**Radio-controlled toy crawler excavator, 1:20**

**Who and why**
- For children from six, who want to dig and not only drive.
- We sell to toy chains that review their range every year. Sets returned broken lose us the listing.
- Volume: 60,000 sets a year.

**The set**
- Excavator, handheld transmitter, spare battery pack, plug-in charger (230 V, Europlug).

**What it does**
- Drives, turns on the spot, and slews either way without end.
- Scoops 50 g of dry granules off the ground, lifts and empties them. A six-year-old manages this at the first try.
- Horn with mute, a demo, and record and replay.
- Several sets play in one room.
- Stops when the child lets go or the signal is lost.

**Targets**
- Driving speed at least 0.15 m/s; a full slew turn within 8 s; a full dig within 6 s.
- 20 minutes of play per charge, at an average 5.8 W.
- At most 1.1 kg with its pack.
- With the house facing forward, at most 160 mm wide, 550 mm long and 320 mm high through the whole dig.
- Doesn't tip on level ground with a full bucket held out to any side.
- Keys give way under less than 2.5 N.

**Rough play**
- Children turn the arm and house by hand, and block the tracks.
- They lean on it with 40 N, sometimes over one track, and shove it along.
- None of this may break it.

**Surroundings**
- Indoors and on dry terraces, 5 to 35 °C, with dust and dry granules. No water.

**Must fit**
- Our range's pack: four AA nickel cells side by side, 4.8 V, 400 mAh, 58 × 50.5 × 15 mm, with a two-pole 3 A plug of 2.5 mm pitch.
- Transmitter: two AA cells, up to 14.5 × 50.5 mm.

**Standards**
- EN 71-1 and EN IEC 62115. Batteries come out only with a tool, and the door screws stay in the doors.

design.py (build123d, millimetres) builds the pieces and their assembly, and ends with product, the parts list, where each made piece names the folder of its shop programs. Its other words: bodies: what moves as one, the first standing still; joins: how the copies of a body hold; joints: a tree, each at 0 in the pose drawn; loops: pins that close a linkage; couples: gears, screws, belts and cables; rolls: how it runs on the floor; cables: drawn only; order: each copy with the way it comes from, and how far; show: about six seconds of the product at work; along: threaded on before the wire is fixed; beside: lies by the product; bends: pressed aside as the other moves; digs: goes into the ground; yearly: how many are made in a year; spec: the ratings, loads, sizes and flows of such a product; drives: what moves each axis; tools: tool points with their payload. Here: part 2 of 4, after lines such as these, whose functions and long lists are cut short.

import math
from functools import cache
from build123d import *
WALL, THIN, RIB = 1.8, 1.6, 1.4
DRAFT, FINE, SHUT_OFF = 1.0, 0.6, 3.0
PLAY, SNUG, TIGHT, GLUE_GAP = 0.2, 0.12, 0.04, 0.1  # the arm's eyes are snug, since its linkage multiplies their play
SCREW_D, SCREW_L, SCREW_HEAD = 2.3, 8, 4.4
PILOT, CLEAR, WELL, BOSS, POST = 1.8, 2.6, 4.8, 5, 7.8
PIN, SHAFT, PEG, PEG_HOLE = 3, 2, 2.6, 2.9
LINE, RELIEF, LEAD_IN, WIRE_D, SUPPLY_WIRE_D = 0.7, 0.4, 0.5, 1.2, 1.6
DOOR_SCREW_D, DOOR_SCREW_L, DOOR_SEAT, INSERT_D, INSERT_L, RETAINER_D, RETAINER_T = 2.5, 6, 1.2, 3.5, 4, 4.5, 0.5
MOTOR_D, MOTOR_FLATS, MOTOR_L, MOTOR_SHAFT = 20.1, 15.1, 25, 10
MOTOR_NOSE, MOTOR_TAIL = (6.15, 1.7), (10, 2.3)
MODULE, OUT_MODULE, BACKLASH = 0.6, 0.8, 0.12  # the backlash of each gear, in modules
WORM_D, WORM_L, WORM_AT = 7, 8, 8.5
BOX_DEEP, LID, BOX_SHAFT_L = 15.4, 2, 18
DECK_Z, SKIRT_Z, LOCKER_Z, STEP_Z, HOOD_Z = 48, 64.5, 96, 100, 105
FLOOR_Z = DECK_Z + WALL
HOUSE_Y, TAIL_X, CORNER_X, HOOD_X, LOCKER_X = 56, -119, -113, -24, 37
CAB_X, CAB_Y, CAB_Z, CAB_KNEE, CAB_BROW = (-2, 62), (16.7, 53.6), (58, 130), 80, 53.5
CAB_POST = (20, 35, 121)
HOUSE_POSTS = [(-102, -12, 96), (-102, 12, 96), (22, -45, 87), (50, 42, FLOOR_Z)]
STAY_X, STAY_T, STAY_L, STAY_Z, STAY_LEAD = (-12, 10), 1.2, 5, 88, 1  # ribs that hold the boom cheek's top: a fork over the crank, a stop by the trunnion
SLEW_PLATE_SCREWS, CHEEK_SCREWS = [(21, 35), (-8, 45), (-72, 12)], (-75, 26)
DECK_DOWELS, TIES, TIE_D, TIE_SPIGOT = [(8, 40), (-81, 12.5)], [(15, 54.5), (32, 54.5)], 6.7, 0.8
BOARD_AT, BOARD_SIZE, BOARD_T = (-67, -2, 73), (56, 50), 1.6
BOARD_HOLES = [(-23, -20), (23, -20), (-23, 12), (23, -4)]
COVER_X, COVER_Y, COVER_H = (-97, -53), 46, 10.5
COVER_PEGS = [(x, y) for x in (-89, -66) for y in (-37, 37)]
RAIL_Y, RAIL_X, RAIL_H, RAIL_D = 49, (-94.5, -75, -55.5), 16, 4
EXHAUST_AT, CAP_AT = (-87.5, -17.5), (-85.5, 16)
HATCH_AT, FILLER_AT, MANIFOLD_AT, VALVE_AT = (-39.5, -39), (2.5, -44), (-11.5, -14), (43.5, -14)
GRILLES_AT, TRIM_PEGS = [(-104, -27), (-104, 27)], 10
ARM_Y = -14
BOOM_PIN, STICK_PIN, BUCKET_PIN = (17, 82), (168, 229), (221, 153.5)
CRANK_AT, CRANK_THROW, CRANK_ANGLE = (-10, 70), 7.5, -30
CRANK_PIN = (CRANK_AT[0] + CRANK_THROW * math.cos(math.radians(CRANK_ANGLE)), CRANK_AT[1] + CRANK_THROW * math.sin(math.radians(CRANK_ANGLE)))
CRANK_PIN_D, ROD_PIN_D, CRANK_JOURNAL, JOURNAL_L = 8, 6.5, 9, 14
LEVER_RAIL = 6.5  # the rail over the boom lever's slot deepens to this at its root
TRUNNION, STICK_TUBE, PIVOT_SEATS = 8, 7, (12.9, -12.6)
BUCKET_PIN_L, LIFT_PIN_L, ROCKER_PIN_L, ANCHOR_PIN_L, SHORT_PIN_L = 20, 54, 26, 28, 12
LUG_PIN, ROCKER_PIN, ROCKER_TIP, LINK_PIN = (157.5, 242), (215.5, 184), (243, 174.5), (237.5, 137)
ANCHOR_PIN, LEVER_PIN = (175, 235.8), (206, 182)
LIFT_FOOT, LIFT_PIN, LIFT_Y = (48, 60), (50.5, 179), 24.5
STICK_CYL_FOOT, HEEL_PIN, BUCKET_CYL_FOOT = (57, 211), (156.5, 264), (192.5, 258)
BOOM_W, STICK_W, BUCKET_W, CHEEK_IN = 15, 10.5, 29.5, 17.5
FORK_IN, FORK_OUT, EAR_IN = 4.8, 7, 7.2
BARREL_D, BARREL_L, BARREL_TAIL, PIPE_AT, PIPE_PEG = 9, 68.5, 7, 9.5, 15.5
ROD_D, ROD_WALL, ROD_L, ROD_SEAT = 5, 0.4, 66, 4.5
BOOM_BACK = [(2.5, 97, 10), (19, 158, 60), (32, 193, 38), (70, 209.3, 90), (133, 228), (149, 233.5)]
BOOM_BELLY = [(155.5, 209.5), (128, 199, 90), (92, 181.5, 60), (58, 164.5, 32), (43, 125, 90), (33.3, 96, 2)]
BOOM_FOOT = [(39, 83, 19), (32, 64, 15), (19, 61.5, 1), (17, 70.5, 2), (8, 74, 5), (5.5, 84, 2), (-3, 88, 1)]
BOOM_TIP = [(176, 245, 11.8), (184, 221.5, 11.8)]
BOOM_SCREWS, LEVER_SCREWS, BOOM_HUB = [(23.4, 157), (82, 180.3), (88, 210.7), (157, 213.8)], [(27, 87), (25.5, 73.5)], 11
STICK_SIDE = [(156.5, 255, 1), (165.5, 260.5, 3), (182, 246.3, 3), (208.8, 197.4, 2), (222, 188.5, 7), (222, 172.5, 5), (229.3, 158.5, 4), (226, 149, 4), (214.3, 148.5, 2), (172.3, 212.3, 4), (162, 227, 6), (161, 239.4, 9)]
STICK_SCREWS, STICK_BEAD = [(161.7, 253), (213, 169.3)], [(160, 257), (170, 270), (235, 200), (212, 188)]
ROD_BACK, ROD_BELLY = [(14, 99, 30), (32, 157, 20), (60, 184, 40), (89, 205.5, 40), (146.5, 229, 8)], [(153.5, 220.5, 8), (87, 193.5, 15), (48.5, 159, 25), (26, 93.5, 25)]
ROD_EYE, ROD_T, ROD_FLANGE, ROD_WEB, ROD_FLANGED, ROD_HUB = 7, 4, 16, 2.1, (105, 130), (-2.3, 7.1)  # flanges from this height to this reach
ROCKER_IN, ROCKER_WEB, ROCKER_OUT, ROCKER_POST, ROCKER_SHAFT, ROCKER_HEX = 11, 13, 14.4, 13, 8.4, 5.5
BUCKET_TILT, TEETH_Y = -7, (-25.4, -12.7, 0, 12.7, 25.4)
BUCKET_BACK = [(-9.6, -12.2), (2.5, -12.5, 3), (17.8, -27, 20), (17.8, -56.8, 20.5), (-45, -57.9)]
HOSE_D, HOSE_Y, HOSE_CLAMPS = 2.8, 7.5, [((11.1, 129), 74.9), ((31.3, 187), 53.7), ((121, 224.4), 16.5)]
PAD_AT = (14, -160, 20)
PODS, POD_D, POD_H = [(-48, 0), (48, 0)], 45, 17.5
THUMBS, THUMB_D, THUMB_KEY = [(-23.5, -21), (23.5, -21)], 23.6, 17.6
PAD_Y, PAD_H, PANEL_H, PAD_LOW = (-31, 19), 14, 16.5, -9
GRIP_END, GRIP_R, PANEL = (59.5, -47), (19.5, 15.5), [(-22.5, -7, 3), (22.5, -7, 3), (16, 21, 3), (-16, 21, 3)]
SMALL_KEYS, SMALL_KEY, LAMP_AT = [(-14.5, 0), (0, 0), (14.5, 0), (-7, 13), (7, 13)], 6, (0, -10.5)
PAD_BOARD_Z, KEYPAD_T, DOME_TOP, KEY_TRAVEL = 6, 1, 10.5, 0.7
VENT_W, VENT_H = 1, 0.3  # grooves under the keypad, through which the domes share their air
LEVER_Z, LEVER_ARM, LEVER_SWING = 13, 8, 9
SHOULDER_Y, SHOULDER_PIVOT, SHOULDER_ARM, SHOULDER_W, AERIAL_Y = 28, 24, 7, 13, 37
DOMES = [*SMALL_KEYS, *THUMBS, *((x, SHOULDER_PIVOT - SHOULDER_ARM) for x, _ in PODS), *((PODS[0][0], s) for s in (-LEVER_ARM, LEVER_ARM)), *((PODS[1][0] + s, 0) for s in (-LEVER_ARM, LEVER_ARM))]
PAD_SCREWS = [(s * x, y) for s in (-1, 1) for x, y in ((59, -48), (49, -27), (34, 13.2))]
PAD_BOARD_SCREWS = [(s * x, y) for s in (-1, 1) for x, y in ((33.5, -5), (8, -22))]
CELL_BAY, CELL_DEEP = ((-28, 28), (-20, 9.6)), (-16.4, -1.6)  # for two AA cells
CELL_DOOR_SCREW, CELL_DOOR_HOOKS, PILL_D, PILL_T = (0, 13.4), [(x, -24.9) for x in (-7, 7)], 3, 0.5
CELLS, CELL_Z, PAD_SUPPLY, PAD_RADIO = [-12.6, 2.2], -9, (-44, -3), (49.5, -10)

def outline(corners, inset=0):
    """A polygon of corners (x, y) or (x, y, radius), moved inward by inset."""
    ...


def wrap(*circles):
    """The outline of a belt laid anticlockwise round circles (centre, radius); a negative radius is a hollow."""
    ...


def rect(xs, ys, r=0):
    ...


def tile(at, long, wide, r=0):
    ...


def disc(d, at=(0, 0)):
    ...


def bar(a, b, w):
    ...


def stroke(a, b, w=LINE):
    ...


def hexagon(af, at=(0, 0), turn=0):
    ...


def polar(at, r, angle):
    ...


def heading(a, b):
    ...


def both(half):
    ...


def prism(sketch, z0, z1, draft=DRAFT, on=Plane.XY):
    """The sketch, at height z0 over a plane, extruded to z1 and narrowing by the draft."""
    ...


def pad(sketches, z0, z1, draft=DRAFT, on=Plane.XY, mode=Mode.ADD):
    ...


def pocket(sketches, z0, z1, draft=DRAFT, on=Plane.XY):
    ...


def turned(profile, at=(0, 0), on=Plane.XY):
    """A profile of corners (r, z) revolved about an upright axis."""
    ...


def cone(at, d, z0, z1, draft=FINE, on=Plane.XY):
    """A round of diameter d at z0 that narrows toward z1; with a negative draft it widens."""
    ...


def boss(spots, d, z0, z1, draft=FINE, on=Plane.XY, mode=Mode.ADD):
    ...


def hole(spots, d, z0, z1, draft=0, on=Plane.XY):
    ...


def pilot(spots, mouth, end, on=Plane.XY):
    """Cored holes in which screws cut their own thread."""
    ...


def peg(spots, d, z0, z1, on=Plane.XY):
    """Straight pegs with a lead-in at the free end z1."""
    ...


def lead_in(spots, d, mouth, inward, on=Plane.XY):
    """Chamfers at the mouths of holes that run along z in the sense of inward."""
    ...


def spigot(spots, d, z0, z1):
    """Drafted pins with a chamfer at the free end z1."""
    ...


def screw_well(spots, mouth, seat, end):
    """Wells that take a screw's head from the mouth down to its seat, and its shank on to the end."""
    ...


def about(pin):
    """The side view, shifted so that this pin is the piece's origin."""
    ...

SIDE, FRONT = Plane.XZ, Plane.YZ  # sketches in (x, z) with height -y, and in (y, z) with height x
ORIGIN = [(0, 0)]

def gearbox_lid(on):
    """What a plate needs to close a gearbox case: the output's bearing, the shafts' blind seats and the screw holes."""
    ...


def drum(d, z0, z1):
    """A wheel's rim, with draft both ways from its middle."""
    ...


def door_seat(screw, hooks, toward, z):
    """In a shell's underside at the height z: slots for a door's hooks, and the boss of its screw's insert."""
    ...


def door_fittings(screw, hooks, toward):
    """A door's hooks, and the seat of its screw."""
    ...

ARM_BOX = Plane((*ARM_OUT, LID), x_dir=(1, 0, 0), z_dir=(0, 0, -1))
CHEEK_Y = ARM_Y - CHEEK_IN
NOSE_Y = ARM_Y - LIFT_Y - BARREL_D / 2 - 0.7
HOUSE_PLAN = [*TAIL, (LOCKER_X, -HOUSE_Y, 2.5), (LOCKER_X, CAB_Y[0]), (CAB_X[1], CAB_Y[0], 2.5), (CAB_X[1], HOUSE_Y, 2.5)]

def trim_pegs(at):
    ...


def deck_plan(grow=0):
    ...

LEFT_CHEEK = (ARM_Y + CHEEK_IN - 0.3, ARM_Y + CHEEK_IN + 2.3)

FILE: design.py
def make_cheek():
    """Lid of the arm's gearbox, bearing of the crank, and the boom's right cheek; two ties reach across to the left one."""
    feet, tie = Plane((0, FLOOR_Z, LID / 2), x_dir=(1, 0, 0), z_dir=(0, 1, 0)), CHEEK_Y - LEFT_CHEEK[0] - TIE_SPIGOT
    with BuildPart() as cheek:
        pad(outline([(-94, FLOOR_Z), (53, FLOOR_Z), (53, 64.5, 4), (33, 65, 3), (26.5, 91, 7), (-38, 91, 5), (-46, 99.5, 4), (-94, 99.5, 3)]), 0, LID)
        pad([stroke((CRANK_AT[0], FLOOR_Z + 3), (CRANK_AT[0], 88), RIB), stroke(CRANK_AT, (8, CRANK_AT[1]), RIB)], LID, LID + 7, FINE)
        boss([CRANK_AT], CRANK_JOURNAL + 2.6, LID, JOURNAL_L)
        boss([BOOM_PIN], TRUNNION + 4, LID, LID + 1.5)
        pad([stroke((x, FLOOR_Z + 3), (x, 88), RIB) for x in (2, 8)], LID, LID + 2.4)
        boss([(x, 0) for x in CHEEK_SCREWS], BOSS, 0, 8, 0, feet)
        hole([(x, 0) for x in CHEEK_SCREWS], PILOT, 0, 7, on=feet)
        boss([LIFT_FOOT], PIN + 0.1, LID, CHEEK_Y - NOSE_Y - 0.3)
        hole([CRANK_AT], CRANK_JOURNAL + SNUG, 0, JOURNAL_L, FINE)
        hole([BOOM_PIN], TRUNNION + PLAY, 0, 4)
        lead_in([BOOM_PIN], TRUNNION + PLAY, 0, 1)
        spigot(TIES, TIE_D, 0, tie)
        pilot(TIES, tie, tie + 7.5)
        hole(TIES, 3.7, LID, tie + 9, FINE)
        gearbox_lid(ARM_BOX)
    return cheek.part


def house_form(inset):
    """The house's outer body, or with an inset the room inside it."""
    steps = [(-130, 30), (LOCKER_X + 3, 30), (LOCKER_X + 1, SKIRT_Z - 5), (LOCKER_X - 6.5, LOCKER_Z, 2), (HOOD_X, LOCKER_Z, 0.8), (HOOD_X - 2.5, HOOD_Z, 2), (-130, HOOD_Z)]
    slope = outline([(TAIL_X - 0.5, 36, 30), (TAIL_X - 0.5, -36, 30), (-104.5, -85), (90, -85), (90, 85), (-104.5, 85)], inset)
    cab = rect((CAB_X[0] - PLAY - inset, 80), (CAB_Y[0] - PLAY - inset, CAB_Y[1] + PLAY + 10 * bool(inset)))
    with BuildPart() as form:
        pad(outline(HOUSE_PLAN, inset), DECK_Z, HOOD_Z + 1)
        add(prism(slope, SKIRT_Z - 3, HOOD_Z + 2, 12).fuse(prism(rect((-130, 90), both(85)), 30, SKIRT_Z - 3, 0)), mode=Mode.INTERSECT)
        add(prism(outline(steps, inset), -70, 70, 0, SIDE).fuse(prism(rect((0, 80), (CAB_Y[0] - PLAY, 70)), 30, LOCKER_Z - inset, 0)), mode=Mode.INTERSECT)
        pad(rect((HOOD_X - 3, -0.5 - inset), (ARM_Y - 18 + inset, ARM_Y + 18 - inset), 1), LOCKER_Z - 3, STEP_Z - inset, 4)
        pocket(cab, CAB_Z[0] - inset, HOOD_Z, -0.8)
    return form.part


def side_relief(on, s):
    """Door lines, strip, rivets, latches and hinges on the right (-1) or left (1) side of the house."""
    lines = [stroke((x, SKIRT_Z), (x, top)) for x, top in ((-97, HOOD_Z), (-83, HOOD_Z), (-56, 97), (-29, HOOD_Z))] + [stroke((-99, SKIRT_Z), (-7, SKIRT_Z))]
    latches = [(x, 78) for x in (-62.5, -50.5)]
    pocket(lines, s * RELIEF, -s, 0, on)
    pad([rect((-81.5, -30), (96.8, 102))] + [tile(at, 7.5, 7) for at in latches] + [tile((x, z), 1.4, 7) for x in ((-31.5, -80.5) if s > 0 else (-31.5,)) for z in (73, 89)], s * 0.5, -s * 0.5, 0, on)
    pocket([tile(at, 5, 2.6) for at in latches], -s * 0.1, -s, 0, on)
    boss([(-73.5 + 12.5 * k, 99.4) for k in range(4)], 2, -s * 0.5, -s * 1.2, 20, on)


def house_side(s):
    """The plane of the right (-1) or left (1) side, for sketches in side view."""
    lean = math.radians(DRAFT)
    return Plane((0, s * (HOUSE_Y + DECK_Z * math.tan(lean)), 0), x_dir=(1, 0, 0), z_dir=(0, -math.cos(lean), -s * math.sin(lean)))


def house_notches():
    """Where the house gives way to the deck's nose and to the boom's cheeks: sketch and height."""
    return [(deck_plan(PLAY)[1], FLOOR_Z + PLAY), (rect((25, 45), (CHEEK_Y - LID - 1.2, ARM_Y + CHEEK_IN + 3.6)), SKIRT_Z + 2)]


def make_house():
    ceiling = HOOD_Z - WALL
    with BuildPart() as house:
        add(house_form(0))
        pocket(outline([(CAB_X[0], 84.5), (22, 84.5, 12), (37, 73, 16), (38.5, CAB_Z[0]), (70, CAB_Z[0]), (70, 110), (CAB_X[0], 110)]), -CAB_Y[1] + 1, -60, 0, SIDE)
        for s in (-1, 1):
            for top, xs in ((HOOD_Z, (-125, HOOD_X)), (LOCKER_Z, (HOOD_X - 1, LOCKER_X if s < 0 else CAB_X[0]))):
                y = HOUSE_Y - (top - DECK_Z) * math.tan(math.radians(DRAFT))
                pocket(outline([(s * (y - 1.6), top + 0.1), (s * (y + 0.2), top - 1.7), (s * (y + 0.2), top + 0.1)]), *xs, 0, FRONT)
        add(house_form(WALL), mode=Mode.SUBTRACT)
        pocket(rect((-0.5, 45), (ARM_Y - BOOM_W - 2, ARM_Y + BOOM_W + 2)), STEP_Z + 1, DECK_Z, FINE)
        for sketch, top in house_notches():
            pocket(sketch, DECK_Z, top, SHUT_OFF)
        boss([at[:2] for at in HOUSE_POSTS[:2]], BOSS, ceiling, HOUSE_POSTS[0][2])
        boss([HOUSE_POSTS[2][:2]], BOSS, LOCKER_Z - WALL, HOUSE_POSTS[2][2])
        boss([HOUSE_POSTS[3][:2]], BOSS, CAB_Z[0] - WALL, FLOOR_Z)
        for *at, z in HOUSE_POSTS:
            pilot([at], z, z + 7)
        outside, inside = CHEEK_Y - LID - SNUG, CHEEK_Y + SNUG
        pad([tile((x, outside - STAY_L / 2), STAY_T, STAY_L) for x in STAY_X], LOCKER_Z - WALL, STAY_Z, FINE)
        pad(tile((STAY_X[0], inside + STAY_L / 2), STAY_T, STAY_L), STEP_Z - WALL, STAY_Z, FINE)
        pocket(rect((STAY_X[0] - 5, STAY_X[1] + 5), (outside - STAY_LEAD, inside + STAY_LEAD)), STAY_Z, STAY_Z + 2 * STAY_LEAD, 35)
        boss([CAB_POST[:2]], 12.6, CAB_Z[0], CAB_POST[2] + 1, 1.5)
        hole([CAB_POST[:2]], 9.4, CAB_Z[0] - WALL, CAB_POST[2] - WALL, 1.5)
        hole([CAB_POST[:2]], CLEAR, CAB_POST[2] - WALL, CAB_POST[2])
        hole([CAB_POST[:2]], BOSS + 0.1, CAB_POST[2], CAB_POST[2] + 1)
        pad([tile((x, y), 6, 1.4) for x in (6, 50) for y in (CAB_Y[0] + 4, CAB_Y[1] - 4)], CAB_Z[0], CAB_Z[0] + 2.4)
        for s in (-1, 1):
            side_relief(house_side(s), s)
        pocket([stroke((HOOD_X - 5, 92.5), (28.5, 92.5)), stroke((4.5, SKIRT_Z), (4.5, 92.5)), stroke((28.5, 92.5), (34, SKIRT_Z))], -RELIEF, 1, 0, house_side(-1))
        pocket([rect(xs, (72, 90.5), 0.6) for xs in ((-25.5, -20.5), (-18.7, -12.5), (-10.7, -5.7))], 0.8, -1, 0, house_side(1))
        lines = [stroke((COVER_X[1], y), (-28, y)) for y in (-28, 0, 27)] + [stroke((-83, y), (-28, y)) for y in both(51.5)] + [stroke((-28, -51.5), (-28, 51.5))]
        pocket(lines + [stroke((x, s * 47), (x, s * 56)) for x in (-97, -83) for s in (-1, 1)], HOOD_Z - RELIEF, HOOD_Z)
        pad([tile((-36, y), 10.5, 5) for y in (5.5, 21.5, 32.5, 46)] + [tile((-45, -2.7), 6.5, 3)] + [tile((-29.6, y), 1.2, 4) for y in (13.5, 39)], HOOD_Z, HOOD_Z + 0.6)
        pad(tile((-34.5, -14), 6.5, 3.5, 0.8), HOOD_Z, HOOD_Z + 2)
        rails = [(x, y) for x in RAIL_X[::2] for y in both(RAIL_Y)]
        hole(COVER_PEGS + rails + [p for at in (HATCH_AT, *GRILLES_AT) for p in trim_pegs(at)], PEG_HOLE, HOOD_Z, ceiling)
        hole(trim_pegs(MANIFOLD_AT), PEG_HOLE, STEP_Z, STEP_Z - WALL)
        hole([(FILLER_AT[0] + s, FILLER_AT[1]) for s in both(TRIM_PEGS / 2)], PEG_HOLE, LOCKER_Z, LOCKER_Z - WALL)
    return house.part


def cab_form(inset, top):
    front = [(-10, 40), (CAB_X[1] + 0.6, 40), (CAB_X[1] - 0.4, CAB_KNEE), (CAB_BROW, CAB_Z[1]), (CAB_BROW - 1.7, CAB_Z[1] + 10), (-10, CAB_Z[1] + 10)]
    with BuildPart() as form:
        pad(outline([(CAB_X[0], CAB_Y[0], 1), (70, CAB_Y[0]), (70, CAB_Y[1]), (CAB_X[0], CAB_Y[1], 1)], inset), CAB_Z[0], top, FINE)
        pad(outline(front, inset), -10, -60, 0, SIDE, Mode.INTERSECT)
    return form.part


ROOF_PEGS, MIRROR_EYE = [(8, 28), (43, 42)], [(59.3, 98.7), (62.6, 98.4, 0.6), (63.8, 82, 0.6), (61.9, 81.6)]


def make_cab():
    rear, door = rect((0.8, 12), (95, 126.5), 2), outline([(25, 94.5, 2), (52, 94.5, 2), (44, 126.5, 3), (25.5, 126.5, 3)])
    left, right = -CAB_Y[1], -CAB_Y[0]
    with BuildPart() as cab:
        add(cab_form(0, CAB_Z[1]))
        fillet([e for e in cab.edges() if e.center().X > 50 and e.length > 15 and abs(e.tangent_at().Z) > 0.9], 2)
        pad(outline([(55, 101), (64.5, 100.5, 2), (66, 80, 2), (58, 79)]), left + 0.9, left + 3.1, 0, SIDE)
        pocket(outline(MIRROR_EYE), left, left + 4, 0, SIDE)
        add(cab_form(THIN, CAB_Z[1] - THIN), mode=Mode.SUBTRACT)
        pocket([rear, door, outline([(41.5, 66, 1.5), (53.5, 66, 1.5), (53.5, 79, 1.5), (37.5, 79, 1.5)])], left - 1, left + 2.7, 0, SIDE)
        pocket([rear, door], right + 1, right - 2.7, 0, SIDE)
        pocket([stroke((20.5, 85), (20.5, 128)), stroke((20.5, 128), (48, 128)), stroke((56, 60), (56, 92)), stroke((56, 92), (48, 128))], left - 1, left + 1.05, 0, SIDE)
        pocket([rect((21, 49), zs, 1.5) for zs in ((62.5, 76), (84, 126))], 64, 50, 1, FRONT)
        boss([CAB_POST[:2]], BOSS, CAB_Z[1] - THIN, CAB_POST[2])
        hole([CAB_POST[:2]], PILOT, CAB_POST[2], CAB_Z[1])
        hole(ROOF_PEGS, PEG_HOLE, CAB_Z[1], CAB_Z[1] - THIN)
    return cab.part


GLAZING_GATE = (33, 31)  # a dimple sinks the gate's stub clear of the cab's ceiling


def make_glazing():
    top = CAB_Z[1] - THIN - PLAY
    with BuildPart() as glazing:
        add(cab_form(THIN + PLAY, top))
        add(cab_form(THIN + PLAY + 1.3, top - 1.3), mode=Mode.SUBTRACT)
        boss([GLAZING_GATE], 8.6, top - 1.3, top - 1.8)
        hole([GLAZING_GATE], 6, top, top - 0.5, 30)
        hole([CAB_POST[:2]], 8, top, top - 2)
        hole(ROOF_PEGS, 5, top, top - 2)
    return glazing.part


def make_roof():
    plan = [(-3, CAB_Y[0] - 0.3, 4), (55.5, CAB_Y[0] - 0.3, 4), (55.5, CAB_Y[1] + 1, 4), (-3, CAB_Y[1] + 1, 4)]
    with BuildPart() as roof:
        pad(outline(plan), 0, 5, 6)
        fillet(roof.edges().group_by(Axis.Z)[-1], 2.4)
        pocket(outline(plan, THIN + 0.2), 0, 5 - THIN, 10)
        pad([bar((2.5, y), (49, y), 2) for y in (22, 49)] + [bar((48, 25), (48, 46), 2)], 5, 5.7, 15)
        boss(ROOF_PEGS, 3.6, 5 - THIN, 0)
        peg(ROOF_PEGS, PEG, 0, -2.2)
    return roof.part


def cover_form(inset):
    side = [(COVER_X[0] - 3, -5), (COVER_X[1] + 2.6, -5), (COVER_X[1] - 5.5, COVER_H), (COVER_X[0] - 3, COVER_H)]
    with BuildPart() as form:
        pad(rect((COVER_X[0] + inset, -40), both(COVER_Y - inset), 3), 0, COVER_H + 1, 10)
        pad(outline(side, inset), -60, 60, 0, SIDE, Mode.INTERSECT)
    return form.part


def make_engine_cover():
    with BuildPart() as cover:
        add(cover_form(0))
        fillet(cover.edges().group_by(Axis.Z)[-1], 1)
        add(cover_form(THIN), mode=Mode.SUBTRACT)
        pad([tile((x, s * (26 + 3.6 * k)), 13, 1.6) for x in (-85.5, -68.5) for s in (-1, 1) for k in range(5)], COVER_H, COVER_H + 0.7)
        pocket([tile((-74 + 4.3 * k, 0), 1.8, 31) for k in range(4)], COVER_H, COVER_H - 0.5)
        boss(COVER_PEGS, 3.6, COVER_H - THIN, 0)
        peg(COVER_PEGS, PEG, 0, -2.4)
        hole([EXHAUST_AT, CAP_AT], 6 + GLUE_GAP, COVER_H, COVER_H - THIN)
    return cover.part


def make_guard_rail():
    (x0, middle, x1), r = RAIL_X, RAIL_D / 2
    upright = Plane.ZX
    with BuildPart() as rail:
        with BuildLine() as path:
            FilletPolyline((x0 - middle, 0), (x0 - middle, RAIL_H), (x1 - middle, RAIL_H), (x1 - middle, 0), radius=4.5)
        sweep(disc(RAIL_D).moved(Pos(x0 - middle, 0) * Rot(90, 0, 0)), path.line)
        boss(ORIGIN, RAIL_D - 0.6, 0, RAIL_H, 0, upright)
        peg([(0, x - middle) for x in (x0, x1)], PEG, 0, -2.4, upright)
    return rail.part


def make_exhaust():
    upright = Plane.ZX
    with BuildPart() as exhaust:
        add(turned([(0, -2.5), (2.7, -2.5), (3, -2.2), (3, 0), (5, 0), (5, 1.5, 0.6), (3.9, 1.5), (3.7, 12), (4.1, 12), (4.1, 13.5, 0.6), (0, 13.5)], on=upright))
        with BuildLine() as path:
            FilletPolyline((0, 13), (0, 28), (-7.5, 34.5), radius=4)
        sweep(disc(4.2).moved(Pos(0, 13) * Rot(90, 0, 0)), path.line)
        hole(ORIGIN, 3.6, -2.5, 11.5, FINE, upright)
    return exhaust.part


def make_air_cap():
    with BuildPart() as cap:
        add(turned([(0, 4.4), (0, 6), (7, 6, 1), (7.1, 3), (7.6, 2.6), (7.7, 0), (6, 0), (5.5, 4.4)]))
        boss(ORIGIN, 6.8, 4.4, 0, DRAFT)
        peg(ORIGIN, 6, 0, -2.4)
        hole(ORIGIN, 3.4, -2.4, 4.4, FINE)
    return cap.part


def make_hatch():
    with BuildPart() as hatch:
        pad(tile((0, 0), 17, 19.5, 1), 0, 1.3)
        peg(trim_pegs((0, 0)), PEG, 0, -2.4)
    return hatch.part


def trim_block(long, wide, high, draft):
    """A hollow black fitting on two pegs."""
    pad(tile((0, 0), wide, long, 1.5), 0, high, draft)
    pocket(tile((0, 0), wide - 2.8, long - 2.8, 1), 0, high - 1.4, draft)
    peg(trim_pegs((0, 0)), PEG, high - 1.4, -2.4)


def make_filler():
    with BuildPart() as filler:
        trim_block(19, 16, 5, 14)
        pad(tile((0, 0), 10.5, 13.5, 1), 5, 5.6)
        pocket([tile((2.4 * k, 0), 1, 11.5) for k in (-1, 0, 1)], 5.6, 5.2)
    return filler.part


def make_tail_grille():
    with BuildPart() as grille:
        trim_block(22, 7.5, 3, 5)
        pocket([tile((0, 4 * k), 4.6, 1.8) for k in range(-2, 3)], 3, 2.5)
    return grille.part


def make_manifold():
    with BuildPart() as manifold:
        trim_block(26, 8, 3.5, 5)
        boss([(0, y) for y in (-HOSE_Y, 0, HOSE_Y)], 4, 3.5, 4.5)
    return manifold.part


# Boom, stick and bucket: a half's z runs from the middle plane to the right (s = 1) or to the left (s = -1)

BOOM_SIDE = [*BOOM_BACK, *BOOM_TIP, *BOOM_BELLY, *BOOM_FOOT]
BOOM_BRACKET = outline([(52, 200), (70, 206.5), (59.5, 217.5, 3), (51, 215.5, 4)])


def boom_openings():
    """Where the boom has no rim: over and before the stick's pivot, and behind its foot."""
    return [outline([(133, 224), (150, 214), (163, 217), (164.5, 208), (190, 208), (190, 250), (130, 250)], -0.4), outline([(-8, 91), (12, 90), (28, 68), (28, 55), (-8, 55)], -0.4)]


def clamp_place(at, angle):
    """On the boom's back, in side view: x along the boom and z out of its back."""
    return Plane((*at, 0), x_dir=(*polar((0, 0), 1, angle), 0), z_dir=(*polar((0, 0), 1, angle + 90), 0))


def boom_half(s):
    inner, face = s * (BOOM_W - WALL), s * BOOM_W
    band = outline([(146.3, 234.3), (153.2, 236.7), (162.5, 211), (155.6, 208.6)])
    with BuildPart(about(BOOM_PIN)) as half:
        pad(outline(BOOM_SIDE), 0, s * (BOOM_W + 1))
        pocket(outline([*BOOM_BACK[:-1], (148, 232.8), (156.5, 209.9), *BOOM_BELLY[1:]], 2.4), face, s * (BOOM_W + 1))
        pocket(outline([(-10, 97.5), (42, 95), (42, 55), (-10, 55)]), face, s * (BOOM_W + 1))
        pad(band, 0, s * (BOOM_W + 1.6))
        pocket(outline(BOOM_SIDE, WALL), 0, inner)
        pocket(boom_openings(), 0, inner, SHUT_OFF)
        pocket([wrap(((75, 192), 12), ((140, 219), 7)), wrap(((22.5, 112), 10.5), ((37, 162), 12))], s * (BOOM_W + 1), s * (BOOM_W - RELIEF))
        pad(BOOM_BRACKET.cut(outline(BOOM_SIDE, 1)).face(), s * FORK_IN, s * FORK_OUT, 0)
        pad(hexagon(6, STICK_CYL_FOOT), s * FORK_OUT, s * (FORK_OUT + 1.4))
        boss([STICK_CYL_FOOT], 3.2, s * (FORK_OUT + 1.4), s * (FORK_OUT + 2.2))
        peg([STICK_CYL_FOOT], PIN, s * FORK_IN, s * PLAY)
        boss([STICK_PIN], 19, face, s * (BOOM_W + 1.6))
        pad(hexagon(13, STICK_PIN, 10), face, s * (BOOM_W + 3.6))
        pad(hexagon(9, LIFT_PIN), face, s * (BOOM_W + 3.4))
        pad(wrap((STICK_PIN, STICK_TUBE / 2 + 1.7), (ANCHOR_PIN, PIN / 2 + 1.2)), inner, s * (STICK_W + PLAY))
        boss([STICK_PIN], STICK_TUBE, inner, 0)
        hole([ANCHOR_PIN], PIN + 0.05, s * STICK_W, s * (ANCHOR_PIN_L / 2 + 0.1))
        boss([LIFT_PIN], PIN + 3.4, inner, s * 9)
        hole([LIFT_PIN], PIN + PLAY, s * 9, s * (BOOM_W + 4))
        boss([BOOM_PIN], BOOM_HUB, face, s * (CHEEK_IN - 0.3))
        peg([BOOM_PIN], TRUNNION, face, s * (CHEEK_IN + 3))
        hole([BOOM_PIN], 4.65, inner, s * (CHEEK_IN + 1.5), FINE)
        hole([STICK_PIN], 3.5, 0, face, FINE)
        boss(BOOM_SCREWS, POST - 0.4, inner, 0)
        if s > 0:
            screw_well(BOOM_SCREWS, BOOM_W + 2, 3, 0)
            hole(BOOM_SCREWS, BOSS + 0.1, 0, 1)
            hole(LEVER_SCREWS, CLEAR, inner, face)
            hole([STICK_PIN], 7.4, BOOM_W + 4, PIVOT_SEATS[0], FINE)
        else:
            boss(BOOM_SCREWS, BOSS - 0.4, 0, 1)
            pilot(BOOM_SCREWS, 1, inner)
            pocket(hexagon(5.8, STICK_PIN, 10), -BOOM_W - 4, PIVOT_SEATS[1], FINE)
            pad(stroke((9.2, 118), (39.8, 118), RIB), inner, -ROD_FLANGE / 2 - 0.3, FINE)  # keeps the stick rod on the crank pin
        for at, angle in HOSE_CLAMPS:
            hole(ORIGIN, PEG + GLUE_GAP, 2, -3.5, on=clamp_place(at, angle))
    return half.part


def make_boom_right():
    return boom_half(1)


def make_boom_left():
    return boom_half(-1)


def make_boom_lever():
    z0, z1 = 7.5, 11.5
    toward = heading(BOOM_PIN, CRANK_PIN)
    near, far = (polar(BOOM_PIN, math.dist(BOOM_PIN, CRANK_AT) + s * (CRANK_THROW + 0.3), toward) for s in (-1, 1))
    with BuildPart(about(BOOM_PIN)) as lever:
        pad(wrap((far, CRANK_PIN_D / 2 + 2.5), (LEVER_SCREWS[1], 4), (LEVER_SCREWS[0], 4), (BOOM_PIN, 7), (near, CRANK_PIN_D / 2 + LEVER_RAIL)), z0, z1, FINE)
        pocket(wrap((polar(BOOM_PIN, 13.5, toward), 2), (polar(BOOM_PIN, 7.5, toward + 8), 3.2)), z0, z1 - 1.8)
        boss(LEVER_SCREWS, BOSS, z1, BOOM_W - WALL)
        boss(LEVER_SCREWS, BOSS, z0, z0 - 1)
        peg([BOOM_PIN], 4.5, z1, BOOM_W + 1)
        hole([BOOM_PIN], 2, z0, BOOM_W, FINE)
        hole(LEVER_SCREWS, PILOT, z0 - 1, BOOM_W)
        pocket(bar(near, far, CRANK_PIN_D + PLAY), z0, z1, 0)
        pocket(bar(near, far, CRANK_PIN_D + PLAY + 2 * LEAD_IN), z1, z1 - LEAD_IN, 45)
    return lever.part


def make_stick_rod():
    """An I-beam that fills the boom's knee, where it stands farthest off its line of force."""
    end = lambda pin, toward, s: polar(pin, ROD_EYE / 2 - 0.1, heading(pin, toward[:2]) + 90 * s)
    side = [end(CRANK_PIN, ROD_BELLY[-1], -1), end(CRANK_PIN, ROD_BACK[0], 1), *ROD_BACK, end(LUG_PIN, ROD_BACK[-1], -1), end(LUG_PIN, ROD_BELLY[0], 1), *ROD_BELLY]
    knee = lambda inset: (outline(side, inset) & rect((0, ROD_FLANGED[1] - inset), (ROD_FLANGED[0] + inset, 260))).face()
    with BuildPart(about(CRANK_PIN)) as rod:
        pad([outline(side), disc(ROD_EYE, LUG_PIN)], *both(ROD_T / 2), 0)
        for s, hub in zip((-1, 1), ROD_HUB):
            pad(knee(0), s * ROD_T / 2, s * ROD_FLANGE / 2, FINE)
            pocket(knee(ROD_WEB - 0.1), s * ROD_FLANGE / 2, s * ROD_WEB / 2, FINE)
            boss([CRANK_PIN], ROD_PIN_D + 4, 0, hub)
        hole([CRANK_PIN], ROD_PIN_D + SNUG, *ROD_HUB[::-1], FINE)
        lead_in([CRANK_PIN], ROD_PIN_D + SNUG, ROD_HUB[1], -1)
        hole([LUG_PIN], PIN + SNUG, -3, 3)
    return rod.part


def heel_plate():
    return wrap((HEEL_PIN, 4.8), ((160.5, 254.5), 2), ((183, 243), 2), ((204.8, 240.2), -17), (BUCKET_CYL_FOOT, 4.5), ((180, 292.8), -32))


def stick_openings():
    """Where the rim gives way to the stick rod's eye."""
    return outline([(150, 236), (164, 236), (163, 247), (150, 247)])


def ear_recess(grow=0):
    """Room for the bucket's ear, over its whole swing."""
    return outline([polar(BUCKET_PIN, 20, 205), polar(BUCKET_PIN, 6.5, 150) + (4.6,), polar(BUCKET_PIN, 6.2, 75) + (4.6,), polar(BUCKET_PIN, 20, 27), polar(BUCKET_PIN, 25, -60)], -grow)

def stick_half(s):
    inner, face, recess = s * (STICK_W - THIN), s * STICK_W, s * (EAR_IN - 0.3)
    anchor, swing = math.dist(STICK_PIN, ANCHOR_PIN), heading(STICK_PIN, ANCHOR_PIN)
    with BuildPart(about(STICK_PIN)) as half:
        pad(outline(STICK_SIDE), 0, face)
        chamfer([e for e in half.edges() if abs(e.center().Z - face) < 1e-6], 0.8)
        pad((outline(STICK_SIDE, 1).cut(outline(STICK_SIDE, 1.9)) & outline(STICK_BEAD)).face(), face, face + s * 0.3)
        add(prism(outline(STICK_SIDE, THIN), 0, inner).cut(prism(ear_recess(THIN), recess - s * THIN, face, -DRAFT)), mode=Mode.SUBTRACT)
        pocket(ear_recess(), recess, face, -DRAFT)
        pad(heel_plate().cut(outline(STICK_SIDE, 1)).face(), s * FORK_IN, s * FORK_OUT, 0)
        pad([hexagon(6, at) for at in (HEEL_PIN, BUCKET_CYL_FOOT)], s * FORK_OUT, s * (FORK_OUT + 1.4))
        boss([HEEL_PIN, BUCKET_CYL_FOOT], 3.2, s * (FORK_OUT + 1.4), s * (FORK_OUT + 2.2))
        boss([HEEL_PIN], 6, s * FORK_IN, s * 3.7)
        pocket(stick_openings(), 0, s * (ROD_T / 2 + 0.3), 0)
        pad(bar(LUG_PIN, (158.6, 242.1), 5.8), s * (ROD_T / 2 + 0.3), s * 8, FINE)
        hole([LUG_PIN], PIN + 0.05, s * ROD_T / 2, s * (SHORT_PIN_L / 2 + 0.1))
        boss([HEEL_PIN, BUCKET_CYL_FOOT], PIN + 0.05, s * FORK_IN, s * PLAY)
        boss([STICK_PIN], STICK_TUBE + 3, inner, s * 6.5)
        boss([BUCKET_PIN], PIN + 3.6, recess - s, 0)
        hole([STICK_PIN], STICK_TUBE + PLAY, s * 6, face, FINE)
        hole([ROCKER_PIN], ROCKER_SHAFT + SNUG, inner, face)
        hole([BUCKET_PIN], PIN + 0.28, 0, face, FINE)
        pocket(wrap(*((polar(STICK_PIN, anchor, swing + a), PIN / 2 + 0.35) for a in (-42, -23, -4, 16)), (polar(STICK_PIN, 0.4, swing - 13), PIN / 2 + 0.75 - anchor)), inner, face)
        boss(STICK_SCREWS, POST - 0.4, inner, 0)
        if s > 0:
            screw_well(STICK_SCREWS, face, 3, 0)
            hole(STICK_SCREWS, BOSS + 0.1, 0, 1)
        else:
            boss(STICK_SCREWS, BOSS, 0, 1)
            pilot(STICK_SCREWS, 1, inner)
    return half.part


def make_stick_right():
    return stick_half(1)


def make_stick_left():
    return stick_half(-1)


def make_bucket_rod():
    end = (math.dist(ANCHOR_PIN, LEVER_PIN), 0)
    with BuildPart() as rod:
        pad([bar((0, 0), end, 5.4), disc(ROD_EYE, end)], *both(ROD_T / 2), 0)
        for s in (-1, 1):
            boss(ORIGIN, ROD_EYE, 0, s * (STICK_W - THIN - 0.3), DRAFT)
            hole(ORIGIN, PIN + SNUG, 0, s * STICK_W, -FINE)
        hole([end], PIN + SNUG, *both(STICK_W))
    return rod.part


def make_rocker_lever():
    """One on each side of the bucket rod, so that their pin lies in double shear; the hub runs in the stick's wall and takes a rocker's hexagon."""
    pin, side, shoulder, end = (math.dist(ROCKER_PIN, LEVER_PIN), 0), ROD_T / 2 + PLAY, STICK_W - THIN - PLAY, ROCKER_IN - 0.1
    with BuildPart() as lever:
        pad(wrap(((0, 0), 4.4), (pin, 3.2)), side, side + 3.2, FINE)
        boss([pin], ROD_EYE, side, SHORT_PIN_L / 2 + 1.7)
        boss(ORIGIN, ROCKER_SHAFT + 1, side, shoulder)
        boss(ORIGIN, ROCKER_SHAFT + 1, side, 0.1)
        peg(ORIGIN, ROCKER_SHAFT, shoulder, end)
        hole([pin], PIN + 0.05, side, SHORT_PIN_L / 2 + 0.1)
        pocket(hexagon(ROCKER_HEX + 0.05), end, 0, FINE)
    return lever.part


def rocker(s):
    tip, post = (math.dist(ROCKER_PIN, ROCKER_TIP), 0), (ROCKER_POST, 0)
    inner, face = s * ROCKER_IN, s * ROCKER_OUT
    with BuildPart() as arm:
        pad(wrap(((0, 0), 4.4), (tip, 4)), inner, face)
        pocket(bar((7, 0), (tip[0] - 6.5, 0), 5.2), face, s * ROCKER_WEB)
        pad(hexagon(ROCKER_HEX, turn=heading(ROCKER_PIN, LEVER_PIN) - heading(ROCKER_PIN, ROCKER_TIP)), inner, s, FINE)
        hole(ORIGIN, 2.2, face, s * 2.5, FINE)
        boss([tip], PIN + 3.6, inner, s * EAR_IN)
        hole([tip], PIN + 0.05, s * EAR_IN, s * (ROCKER_PIN_L / 2 + PLAY))
        if s > 0:
            hole([post], CLEAR, inner, face)
        else:
            boss([post], BOSS + 0.3, inner, ROCKER_IN)
            hole([post], 2.6, face, ROCKER_IN - 7.5, FINE)
            pilot([post], ROCKER_IN, ROCKER_IN - 8)
    return arm.part


def make_rocker_right():
    return rocker(1)


def make_rocker_left():
    return rocker(-1)


def make_bucket_link():
    long = math.dist(ROCKER_TIP, LINK_PIN)
    with BuildPart() as link:
        for s in (-1, 1):
            pad([bar((0, 0), (long, 0), 5), disc(6, (0, 0)), disc(6, (long, 0))], s * 3.8, s * (EAR_IN - 0.3), 0, SIDE)
        pad([rect(xs, both(4)) for xs in ((7.5, 14), (long - 8, long - 4.5))], *both(1.2), 0)
        hole([(0, 0), (long, 0)], PIN + SNUG, *both(EAR_IN), on=SIDE)
    return link.part


def ear_gap():
    """The room between the bucket's ears, with draft toward their tops."""
    return prism(outline([(-30, -EAR_IN + 0.1), (8, -EAR_IN - 0.3), (8, EAR_IN + 0.3), (-30, EAR_IN - 0.1)]), -8, 30, 0, FRONT)


def bucket_room(inset):
    (x0, top), *back, (x1, bottom) = BUCKET_BACK
    wedge = prism(outline([(-60, -BUCKET_W + inset - 0.3), (20, -BUCKET_W + inset + 0.55), (20, BUCKET_W - inset - 0.55), (-60, BUCKET_W - inset + 0.3)]), -10, 70, 0, SIDE)
    side = outline([(-60, top + (x0 + 60) * 0.025), *back, (-60, bottom - (x1 + 60) * 0.018)], inset + 0.3)
    return prism(side, *both(BUCKET_W), 0) & wedge


def make_bucket():
    link = polar((0, 0), math.dist(BUCKET_PIN, LINK_PIN), heading(BUCKET_PIN, LINK_PIN) - BUCKET_TILT)
    (x0, top), lip = BUCKET_BACK[0], BUCKET_BACK[-1]
    side = [*BUCKET_BACK, (lip[0], lip[1] + 1.6), (-36, -54.5)]
    tooth = outline([(-52.5, -57.5), (-52.5, -56.3), (-42, -54.8), (5, -54.2), (1, -56), (-44, -57.7)])
    with BuildPart() as bucket:
        for s in (-1, 1):
            ear = [bar((0, 0), link, 5.4), bar((0, 0), (-3.5, top + 1), 5.4), bar(link, (10.5, -19), 5), disc(8, (0, 0)), disc(8, link)]
            pad(ear, s * (EAR_IN - 0.2), s * (EAR_IN + 2.8), 0)
        add(ear_gap(), mode=Mode.SUBTRACT)
        for s in (-1, 1):
            pad(outline(side), 0, s * BUCKET_W, FINE)
            pocket(outline([(3.5, -14.5), (16, -28, 18), (15.8, -55, 18.5), (-24, -55.6)]), s * (BUCKET_W - RELIEF), s * BUCKET_W)
        add(bucket_room(THIN), mode=Mode.SUBTRACT)
        for y in TEETH_Y:
            add(prism(tooth, y - 4, y + 4, 0) & prism(outline([(-53, y - 2.4), (6, y - 3), (6, y + 3), (-53, y + 2.4)]), 50, 60, 0, SIDE))
        hole([(0, 0), link], PIN - TIGHT, *both(EAR_IN + 3))
    return bucket.part


def make_bucket_pin():
    """Knurled where it sits in the bucket's right ear."""
    return dowel(PIN, BUCKET_PIN_L)


def make_lift_pin():
    """Knurled where it sits in the two lift eyes."""
    return dowel(PIN, LIFT_PIN_L)


# Dummy cylinders: x runs from the pin along the cylinder

def barrel(peg_at):
    r, end, upright = BARREL_D / 2, BARREL_L, Plane.ZX
    with BuildPart() as part:
        add(turned([(0, -BARREL_TAIL), (r, -BARREL_TAIL), (r, end - 15), (r + 0.6, end - 14.5), (r + 0.6, end - 12.5), (r + 0.2, end - 12.3), (r + 0.2, end - 11.3), (r + 1, end - 11), (r + 1, end - 5.5), (r + 0.4, end - 5), (r + 0.4, end, 0.6), (0, end)], on=FRONT))
        with BuildLine() as pipe:
            FilletPolyline((0, PIPE_AT), (38, PIPE_AT), (43, PIPE_AT + 2.5), (end - 12, PIPE_AT + 2.5), radius=2)
        sweep(disc(2).moved(Pos(0, PIPE_AT) * Rot(0, 90, 0)), pipe.line)
        pad([rect((x - 1.1, x + 1.1), (r - 1, top + 1.4), 0.4) for x, top in ((0, PIPE_AT), (11, PIPE_AT), (22, PIPE_AT), (33.5, PIPE_AT), (end - 12, PIPE_AT + 2.5))], *both(1.3), 0)
        peg([(0, peg_at)], PEG, PIPE_AT, PIPE_PEG, upright)
        hole(ORIGIN, ROD_D + 1.6, -BARREL_TAIL, end - 8, 0.55, FRONT)
        hole(ORIGIN, ROD_D + 0.25, end - 8, end, on=FRONT)
        hole(ORIGIN, PIN + PLAY, -r, r)
    return part.part


LIFT_PEG = 22


def make_barrel():
    return barrel(0)


def make_lift_barrel():
    return barrel(LIFT_PEG)


def make_barrel_cap():
    with BuildPart() as cap:
        boss(ORIGIN, BARREL_D, 0, 1.2)
        peg(ORIGIN, ROD_D + 1.55 - GLUE_GAP, 0, -2.4)
        hole(ORIGIN, ROD_D - 0.8, -2.4, 0)
    return cap.part


def make_piston_rod():
    with BuildPart() as rod:
        boss(ORIGIN, ROD_D, 0, ROD_L, 0)
        hole(ORIGIN, ROD_D - 2 * ROD_WALL, 0, ROD_L)
    return rod.part


def rod_socket(long):
    add(turned([(0, 2), (2.6, 2), (3.55, 5), (3.55, long - 2.4), (4.3, long - 2), (4.3, long, 0.5), (0, long)], on=FRONT))
    hole(ORIGIN, ROD_D + GLUE_GAP, ROD_SEAT, long, on=FRONT)


def make_rod_eye():
    with BuildPart() as eye:
        drum(7.6, -3.5, 3.5)
        rod_socket(12)
        hole(ORIGIN, PIN + PLAY, -4, 4)
    return eye.part


def make_lift_eye():
    inner = BOOM_W + 3.6 - LIFT_Y
    with BuildPart() as eye:
        drum(7.2, inner, 4)
        rod_socket(14.5)
        hole(ORIGIN, PIN - TIGHT, inner, 2.7)
    return eye.part


def make_hose_block():
    with BuildPart() as block:
        pad(tile((0, 0), 10, 9, 1), 0, 3)
        hole(ORIGIN, PEG + GLUE_GAP, 0, 3)
    return block.part


HOSE_Z, SLEEVE_X = HOSE_D / 2 + 0.25, (-2.2, 8)


def hose_ways():
    return [prism(wrap(((y, HOSE_Z), HOSE_D / 2 + 0.15), ((y, -2), HOSE_D / 2 + 0.25)), *SLEEVE_X, 0, FRONT) for y in both(HOSE_Y)]


def make_hose_clamp():
    """A bridge with a sleeve over each hose."""
    high, sleeve, bridge = HOSE_D + 0.4, HOSE_D + 2.8, both(SLEEVE_X[0])
    with BuildPart() as clamp:
        for y in both(HOSE_Y):
            pad((disc(sleeve, (y, HOSE_Z)) & tile((y, HOSE_Z + 2), 8, 4)).face(), *SLEEVE_X, 0, FRONT)
            pad(rect(SLEEVE_X, (y - sleeve / 2, y + sleeve / 2)), HOSE_Z, 0.1)
            pad(rect(bridge, (y, y - math.copysign(sleeve / 2, y))), HOSE_Z, high)
        pad(rect(bridge, both(HOSE_Y)), high, high + 1.4)
        add(hose_ways(), mode=Mode.SUBTRACT)
        boss(ORIGIN, 4, high, 0.1)
        peg(ORIGIN, PEG, 0.1, -2.4)
    return clamp.part


# Transmitter: the upper shell rises from the parting (s = 1), the lower one hangs under it (s = -1)

def rounded(sketch, height, radius):
    """A drafted block whose far edges are rounded."""
    block = prism(sketch, 0, height)
    return block.fillet(radius, [e for e in block.edges() if abs(e.center().Z - height) < 1e-6]) if radius > 0 else block


@cache
def pad_form(s, inset):
    """A shell's outer body, or with an inset the room inside it."""
    up, belly = s > 0, [(-34, 18, 3), (-34, -19, 3), (-24, -29, 3), (24, -29, 3), (34, -19, 3), (34, 18, 3)]
    block = lambda sketch, high, low, radius: rounded(sketch, high - inset if up else inset - low, radius - inset)
    middle = [rect(both(PODS[1][0]), (THUMBS[1][1] + inset, PAD_Y[1] - inset)), rect(both(THUMBS[1][0] + 2), (PAD_Y[0] + inset, 0))]
    blocks = [block(sketch, PAD_H, -PAD_LOW, 3.5) for sketch in middle] + [block(outline(PANEL, inset), PANEL_H, 8, 0.8)]
    for pod, thumb in zip(PODS, THUMBS):
        side = math.copysign(1, pod[0])
        grip = wrap(((pod[0] + side * 1.5, -8), GRIP_R[0] - inset), ((side * GRIP_END[0], GRIP_END[1]), GRIP_R[1] - inset))
        shoulder = outline([(pod[0] - 12, 12), (pod[0] + 12, 12), (pod[0] + 10, SHOULDER_Y, 3), (pod[0] - 10, SHOULDER_Y, 3)], inset)
        blocks += [block(grip, 14.6, PAD_AT[2], 14), block(disc(POD_D - 2 * inset, pod), POD_H, -CELL_DEEP[0], 1.5 if up else 7),
                   block(disc(THUMB_D - 2 * inset, thumb), POD_H - 0.5, -CELL_DEEP[0], 1.2 if up else 2.5), block(shoulder, PAD_H + 1.6, 7, 1.2)]
    blocks += [cone(at, 36.5 - 2 * inset, POD_H - 1 - inset, POD_H + 1.5 - inset, 15) for at in PODS] if up else [block(outline(belly, inset), 0, -CELL_DEEP[0], 1.5)]
    r = 2.9 - inset
    stub = turned([(0, 18), (r, 18), (r, AERIAL_Y - inset, r - 0.4), (0, AERIAL_Y - inset)], on=Plane.ZX) & prism(tile((0, 25), 10, 40), 0, 5 * s, 0)
    return stub.fuse(*blocks)


def pad_posts(s, spots, d, z):
    """Posts from inside a shell's wall to the height z."""
    add([cone(at, d, z, s * 22, -FINE) & pad_form(s, WALL / 2) for at in spots])


def pad_body(s):
    """The hollow shell, with the bearings of the shoulder buttons."""
    add(pad_form(s, 0))
    add(pad_form(s, WALL), mode=Mode.SUBTRACT)
    pad([tile((x + side * (SHOULDER_W / 2 + 1.2), SHOULDER_PIVOT + 0.2), 1.8, 5.4) for x, _ in PODS for side in (-1, 1)], PAD_H if s > 0 else -5.4, 0, 0.5)
    for x, _ in PODS:
        hole([(SHOULDER_PIVOT, 0)], 2.6, x - SHOULDER_W / 2 - 2.2, x + SHOULDER_W / 2 + 2.2, on=FRONT)


LEVERS = [Pos(*PODS[0], LEVER_Z) * Rot(0, 0, 90), Pos(*PODS[1], LEVER_Z)]


def make_upper_shell():
    stop = 10.5 * math.tan(math.radians(LEVER_SWING))
    with BuildPart() as shell:
        pad_body(1)
        for lever in LEVERS:
            on, top = Plane(lever), POD_H + 1.5 - LEVER_Z
            pad([tile((0, y), 7, 1.6) for y in both(5.6)], top - 1, -1.5, FINE, on)
            pad([tile((x, 0), 1.4, 10) for x in both(11.2)], top - 1, stop, FINE, on)
            pad([tile((0, y), 11, 2, 0.9) for y in both(6.2)], top, top + 1.2, 15, on)
            pocket(tile((0, 0), 19, 9.5, 3), top - WALL - 0.5, top + 2, 0, on)
            add(prism(wrap(((0, 0), 1.6), ((0, -3), 1.7)), -7, 7, 0, SIDE).moved(lever), mode=Mode.SUBTRACT)
        for x, _ in PODS:
            pocket(tile((x, SHOULDER_Y), SHOULDER_W + 1.7, 5.4), 0, 11.6, SHUT_OFF)
        pocket(outline(PANEL, 1.6), PANEL_H, PANEL_H - 0.3)
        boss([LAMP_AT], 6, PAD_H, PAD_H + 1, 15)
        hole([LAMP_AT], 3.2, PAD_H - WALL, PAD_H + 1)
        hole(SMALL_KEYS, SMALL_KEY + 0.4, PANEL_H - WALL, PANEL_H)
        hole(THUMBS, THUMB_KEY + 0.4, POD_H - 3, POD_H)
        for spots, z in ((PAD_SCREWS, 0), (PAD_BOARD_SCREWS, PAD_BOARD_Z)):
            pad_posts(1, spots, BOSS - 0.2, z)
            pilot(spots, z, z / 3 + 11)
    return shell.part


def cell_bay(grow=0):
    (x0, x1), (y0, y1) = CELL_BAY
    return prism(rect((x0 - grow, x1 + grow), (y0 - grow, y1 + grow), 0.5 + grow), CELL_DEEP[0], CELL_DEEP[1] + grow, 0.5)


CONTACT_TABS = [(x, y) for x in both(CELL_BAY[0][1] - 0.7) for y in CELLS]


def make_lower_shell():
    with BuildPart() as shell:
        pad_body(-1)
        add(cell_bay(THIN))
        door_seat(CELL_DOOR_SCREW, CELL_DOOR_HOOKS, -90, CELL_DEEP[0])
        add(cell_bay(), mode=Mode.SUBTRACT)
        pocket([tile(at, 1, 3) for at in CONTACT_TABS], CELL_DEEP[1], 0)
        pad_posts(-1, PAD_SCREWS, POST, 0)
        screw_well(PAD_SCREWS, -PAD_AT[2] - 1, -WALL, 0)
    return shell.part


def make_cell_door():
    (x0, x1), (y0, y1) = CELL_BAY
    with BuildPart() as door:
        pad([rect((x0 - 1.5, x1 + 1.5), (y0 - 1.5, y1 + 1.5), 2), rect(both(13), (CELL_DOOR_HOOKS[0][1], y0), 1), bar((0, 0), CELL_DOOR_SCREW, 8)], 0, -THIN)
        pad([tile((x, sum(CELLS) / 2), 1.2, 16) for x in (-20, -17, 17, 20)], -THIN, -THIN - 0.5)
        door_fittings(CELL_DOOR_SCREW, CELL_DOOR_HOOKS, -90)
    return door.part


def make_lever():
    r, under = LEVER_Z - PAD_BOARD_Z - KEYPAD_T, DOME_TOP - LEVER_Z
    with BuildPart() as lever:
        for s in (-1, 1):
            add(prism(disc(2 * r), -4.6, 4.6, 0, SIDE) & prism(tile((0, 0), 20, 9), 0, s * (r + 1)))
        pad(tile((0, 0), 22.6, 9, 1), 0, under)
        add(turned([(0, 0), (3.3, 0), (3, 15), (2.85, 15.2), (2.75, 20, 1.8), (0, 20)]))
        add(prism(wrap(((0, 0), r - 1.5), ((0, -7), r - 1.3)), -4, 4, 0, SIDE) & prism(tile((0, 0), 14, 6.2), -8, r), mode=Mode.SUBTRACT)
        hole(ORIGIN, 3.3, 0, 18, 0.8)
        for s in (-1, 1):
            peg(ORIGIN, 3, s * 4, s * 6.6, SIDE)
    return lever.part


def key_cap(d, ceiling, top, radius):
    """A button that stands on a dome of the keypad, with its flange under the shell's ceiling."""
    flange, r = ceiling - DOME_TOP, d / 2
    add(turned([(0, flange - 1.2), (r + 0.55, flange - 1.2), (r + 0.55, flange), (r, flange), (r - 0.06, top - DOME_TOP, radius), (0, top - DOME_TOP)]))


def make_small_button():
    with BuildPart() as button:
        key_cap(SMALL_KEY, PANEL_H - WALL, PANEL_H + 3, 2.2)
        boss(ORIGIN, 5.2, PANEL_H - WALL - DOME_TOP - 1.2, 0)
        hole(ORIGIN, 2.8, 0, PANEL_H + 1.2 - DOME_TOP, FINE)
    return button.part


def make_thumb_button():
    ceiling, top = POD_H - 0.5 - WALL, POD_H + 4
    with BuildPart() as button:
        key_cap(THUMB_KEY, ceiling, top, 1)
        add(Solid.make_sphere(45).moved(Pos(0, 0, top - DOME_TOP + 44.4) * Rot(90, 0, 0)), mode=Mode.SUBTRACT)
        hole(ORIGIN, THUMB_KEY - 2 * THIN, ceiling - DOME_TOP - 1.2, top - DOME_TOP - 2.2, DRAFT)
        boss(ORIGIN, 3.4, top - DOME_TOP - 2, 0)
    return button.part


def make_shoulder_button():
    """A bell crank, sketched across its pivot: x points to the finger, and y up."""
    out = SHOULDER_Y - SHOULDER_PIVOT + 2.5
    side = [(-1.6, -1.6, 1.5), (1.6, -1.6, 1.5), (1.6, 1.5), (out, 1.5, 1), (out, 10, 1), (1.9, 10), (1.9, DOME_TOP + THIN), (-SHOULDER_ARM - 1.5, DOME_TOP + THIN), (-SHOULDER_ARM - 1.5, DOME_TOP), (-0.6, DOME_TOP), (-0.6, 3), (-1.6, 1.5)]
    with BuildPart() as button:
        for s in (-1, 1):
            pad(outline(side), 0, s * SHOULDER_W / 2, FINE)
            pocket(rect((1.2, out - THIN), (3.1, 8.4)), s * SHOULDER_W / 2, s * THIN / 2)
            peg(ORIGIN, 2.4, 0, s * (SHOULDER_W / 2 + 2))
    return button.part


PAD_BOARD_EDGE = [(53, 21, 2), (43, 21, 2), (40, 9.5, 2), (22, 9.5, 1), (16, 16.8, 2), (-16, 16.8, 2), (-22, 9.5, 1), (-40, 9.5, 2), (-43, 21, 2), (-53, 21, 2), (-61, 8, 2), (-61, -14, 2), (-34, -14, 2), (-30, -27, 2), (30, -27, 2), (34, -14, 2), (61, -14, 2), (61, 8, 2)]


def make_transmitter_board():
    with BuildPart() as board:
        pad(outline(PAD_BOARD_EDGE), 0, BOARD_T, 0)
        hole(PAD_BOARD_SCREWS, 2.7, 0, BOARD_T)
    return board.part


def make_keypad():
    """A conductive pill is moulded on under each dome, whose thin web folds with a light snap."""
    top = DOME_TOP - PAD_BOARD_Z
    with BuildPart() as keypad:
        pad(outline(PAD_BOARD_EDGE), 0, KEYPAD_T, 0)
        add([turned([(0, 0), (3.6, 0), (3.6, KEYPAD_T), (2.4, 2), (2.4, top), (0, top)], at) for at in DOMES])
        add([turned([(0, KEY_TRAVEL + PILL_T), (PILL_D / 2, KEY_TRAVEL + PILL_T), (PILL_D / 2, 1.7), (1.9, 1.7), (3.3, 0.6), (3.3, 0), (0, 0)], at) for at in DOMES], mode=Mode.SUBTRACT)
        pocket([stroke((min(DOMES)[0], 0), (max(DOMES)[0], 0), VENT_W)] + [stroke((x, y), (x, 0), VENT_W) for x, y in DOMES if y], 0, VENT_H)
        hole([*PAD_BOARD_SCREWS, LAMP_AT], BOSS + 0.2, 0, KEYPAD_T)
        pocket(tile((PAD_RADIO[0], PAD_RADIO[1] - 2), 12, 10, 1), 0, KEYPAD_T)
    return keypad.part


def make_receiver_board():
    with BuildPart() as board:
        pad(tile((0, 0), *BOARD_SIZE, 2), 0, BOARD_T, 0)
        hole(BOARD_HOLES, 2.7, 0, BOARD_T)
    return board.part


# Bought parts

def make_motor():
    with BuildPart() as can:
        pad(disc(MOTOR_D), -MOTOR_L, 0, 0)
        pad(tile((0, 0), MOTOR_D + 1, MOTOR_FLATS), -MOTOR_L, 0, 0, mode=Mode.INTERSECT)
        boss(ORIGIN, MOTOR_NOSE[0], 0, MOTOR_NOSE[1], 0)
        boss(ORIGIN, MOTOR_TAIL[0], -MOTOR_L, -MOTOR_L - MOTOR_TAIL[1], 0)
        pad([tile((x, 5.5), 2, 0.4) for x in both(5)], -MOTOR_L, -MOTOR_L - 2.5, 0)
        hole(ORIGIN, 13.2, -21.3, -2.7)
        hole(ORIGIN, SHAFT + 0.04, -MOTOR_L - 3, 3)
    return can.part


def make_rotor():
    with BuildPart() as rotor:
        boss(ORIGIN, 12.6, -21, -3, 0)
        peg(ORIGIN, SHAFT, -MOTOR_L - MOTOR_TAIL[1], MOTOR_SHAFT)
    return rotor.part


def make_worm():
    """Right-handed, one start; at z = 0 its thread points along +x."""
    lead, r, slope = math.pi * MODULE, WORM_D / 2, math.tan(math.radians(20))
    half = lambda depth: lead / 4 + 0.01 + depth * slope
    groove = outline([(r + d, lead / 2 + s * half(d)) for d, s in ((-1.25 * MODULE, -1), (MODULE + 0.1, -1), (MODULE + 0.1, 1), (-1.25 * MODULE, 1))])
    turn = Solid.sweep(groove.moved(Plane.XZ.location), Edge.make_helix(lead, lead, r), is_frenet=True)
    with BuildPart() as worm:
        boss(ORIGIN, WORM_D + 2 * MODULE, *both(WORM_L / 2), 0)
        hole(ORIGIN, SHAFT - 0.08, *both(WORM_L / 2))
        for k in range(-4, 3):
            add(turn.moved(Pos(0, 0, k * lead)), mode=Mode.SUBTRACT)
    return worm.part


def make_screw():
    with BuildPart() as screw:
        add(turned([(0, -SCREW_L), (0.25, -SCREW_L), (SCREW_D / 2, 1.85 - SCREW_L), (SCREW_D / 2, 0), (SCREW_HEAD / 2, 0), (SCREW_HEAD / 2, 1.1), (1.45, 1.9), (0, 1.9)]))
        pocket([tile((0, 0), 2.4, 0.6), tile((0, 0), 0.6, 2.4)], 1.9, 0.8)
    return screw.part


def make_pivot_screw():
    with BuildPart() as screw:
        add(turned([(0, -30), (1.15, -30), (1.5, -29.65), (1.5, 0), (2.8, 0), (2.8, 1.1), (1.6, 2.4), (0, 2.4)]))
        pocket([tile((0, 0), 3, 0.7), tile((0, 0), 0.7, 3)], 2.4, 1)
    return screw.part


def make_nut():
    with BuildPart() as nut:
        pad(hexagon(5.5), 0, 2.4)
        boss(ORIGIN, 5.2, 2.4, 4, 14)
        hole(ORIGIN, 3, 0, 4)
    return nut.part


def dowel(d, long):
    lead = d / 10
    with BuildPart() as pin:
        add(turned([(0, 0), (d / 2 - lead, 0), (d / 2, lead), (d / 2, long - lead), (d / 2 - lead, long), (0, long)]))
    return pin.part


def make_door_screw():
    with BuildPart() as screw:
        r = DOOR_SCREW_D / 2
        add(turned([(0, -DOOR_SCREW_L), (r - 0.3, -DOOR_SCREW_L), (r, 0.3 - DOOR_SCREW_L), (r, 0), (2 * r, 0), (2 * r, 0.9), (1.45, 2.1), (0, 2.1)]))
        pocket([tile((0, 0), 2.6, 0.6), tile((0, 0), 0.6, 2.6)], 2.1, 0.9)
    return screw.part


def on_door_screw(d, long):
    """The insert, and the washer that grips the thread behind the door."""
    with BuildPart() as ring:
        boss(ORIGIN, d, 0, -long, 0)
        hole(ORIGIN, DOOR_SCREW_D, 0, -long)
    return ring.part


def make_pill():
    with BuildPart() as pill:
        boss(ORIGIN, PILL_D, 0, PILL_T)
    return pill.part


def make_stall_fuse():
    """It lies about the motor's origin, behind the tail, with one leg bent onto a terminal."""
    middle = -MOTOR_L - MOTOR_TAIL[1] - 2
    with BuildPart() as fuse:
        add(turned([(0, middle - 1.2), (3.7, middle - 1.2, 1), (3.7, middle + 1.2, 1), (0, middle + 1.2)], (2.5, -1)))
        pad([rect((x - 0.25, x + 0.25), (0, 6.2)) for x in (0, 5)], middle - 0.25, middle + 0.25)
        pad(rect((4.75, 5.25), (5.7, 6.2)), middle, -MOTOR_L - 0.5, 0)
    return fuse.part
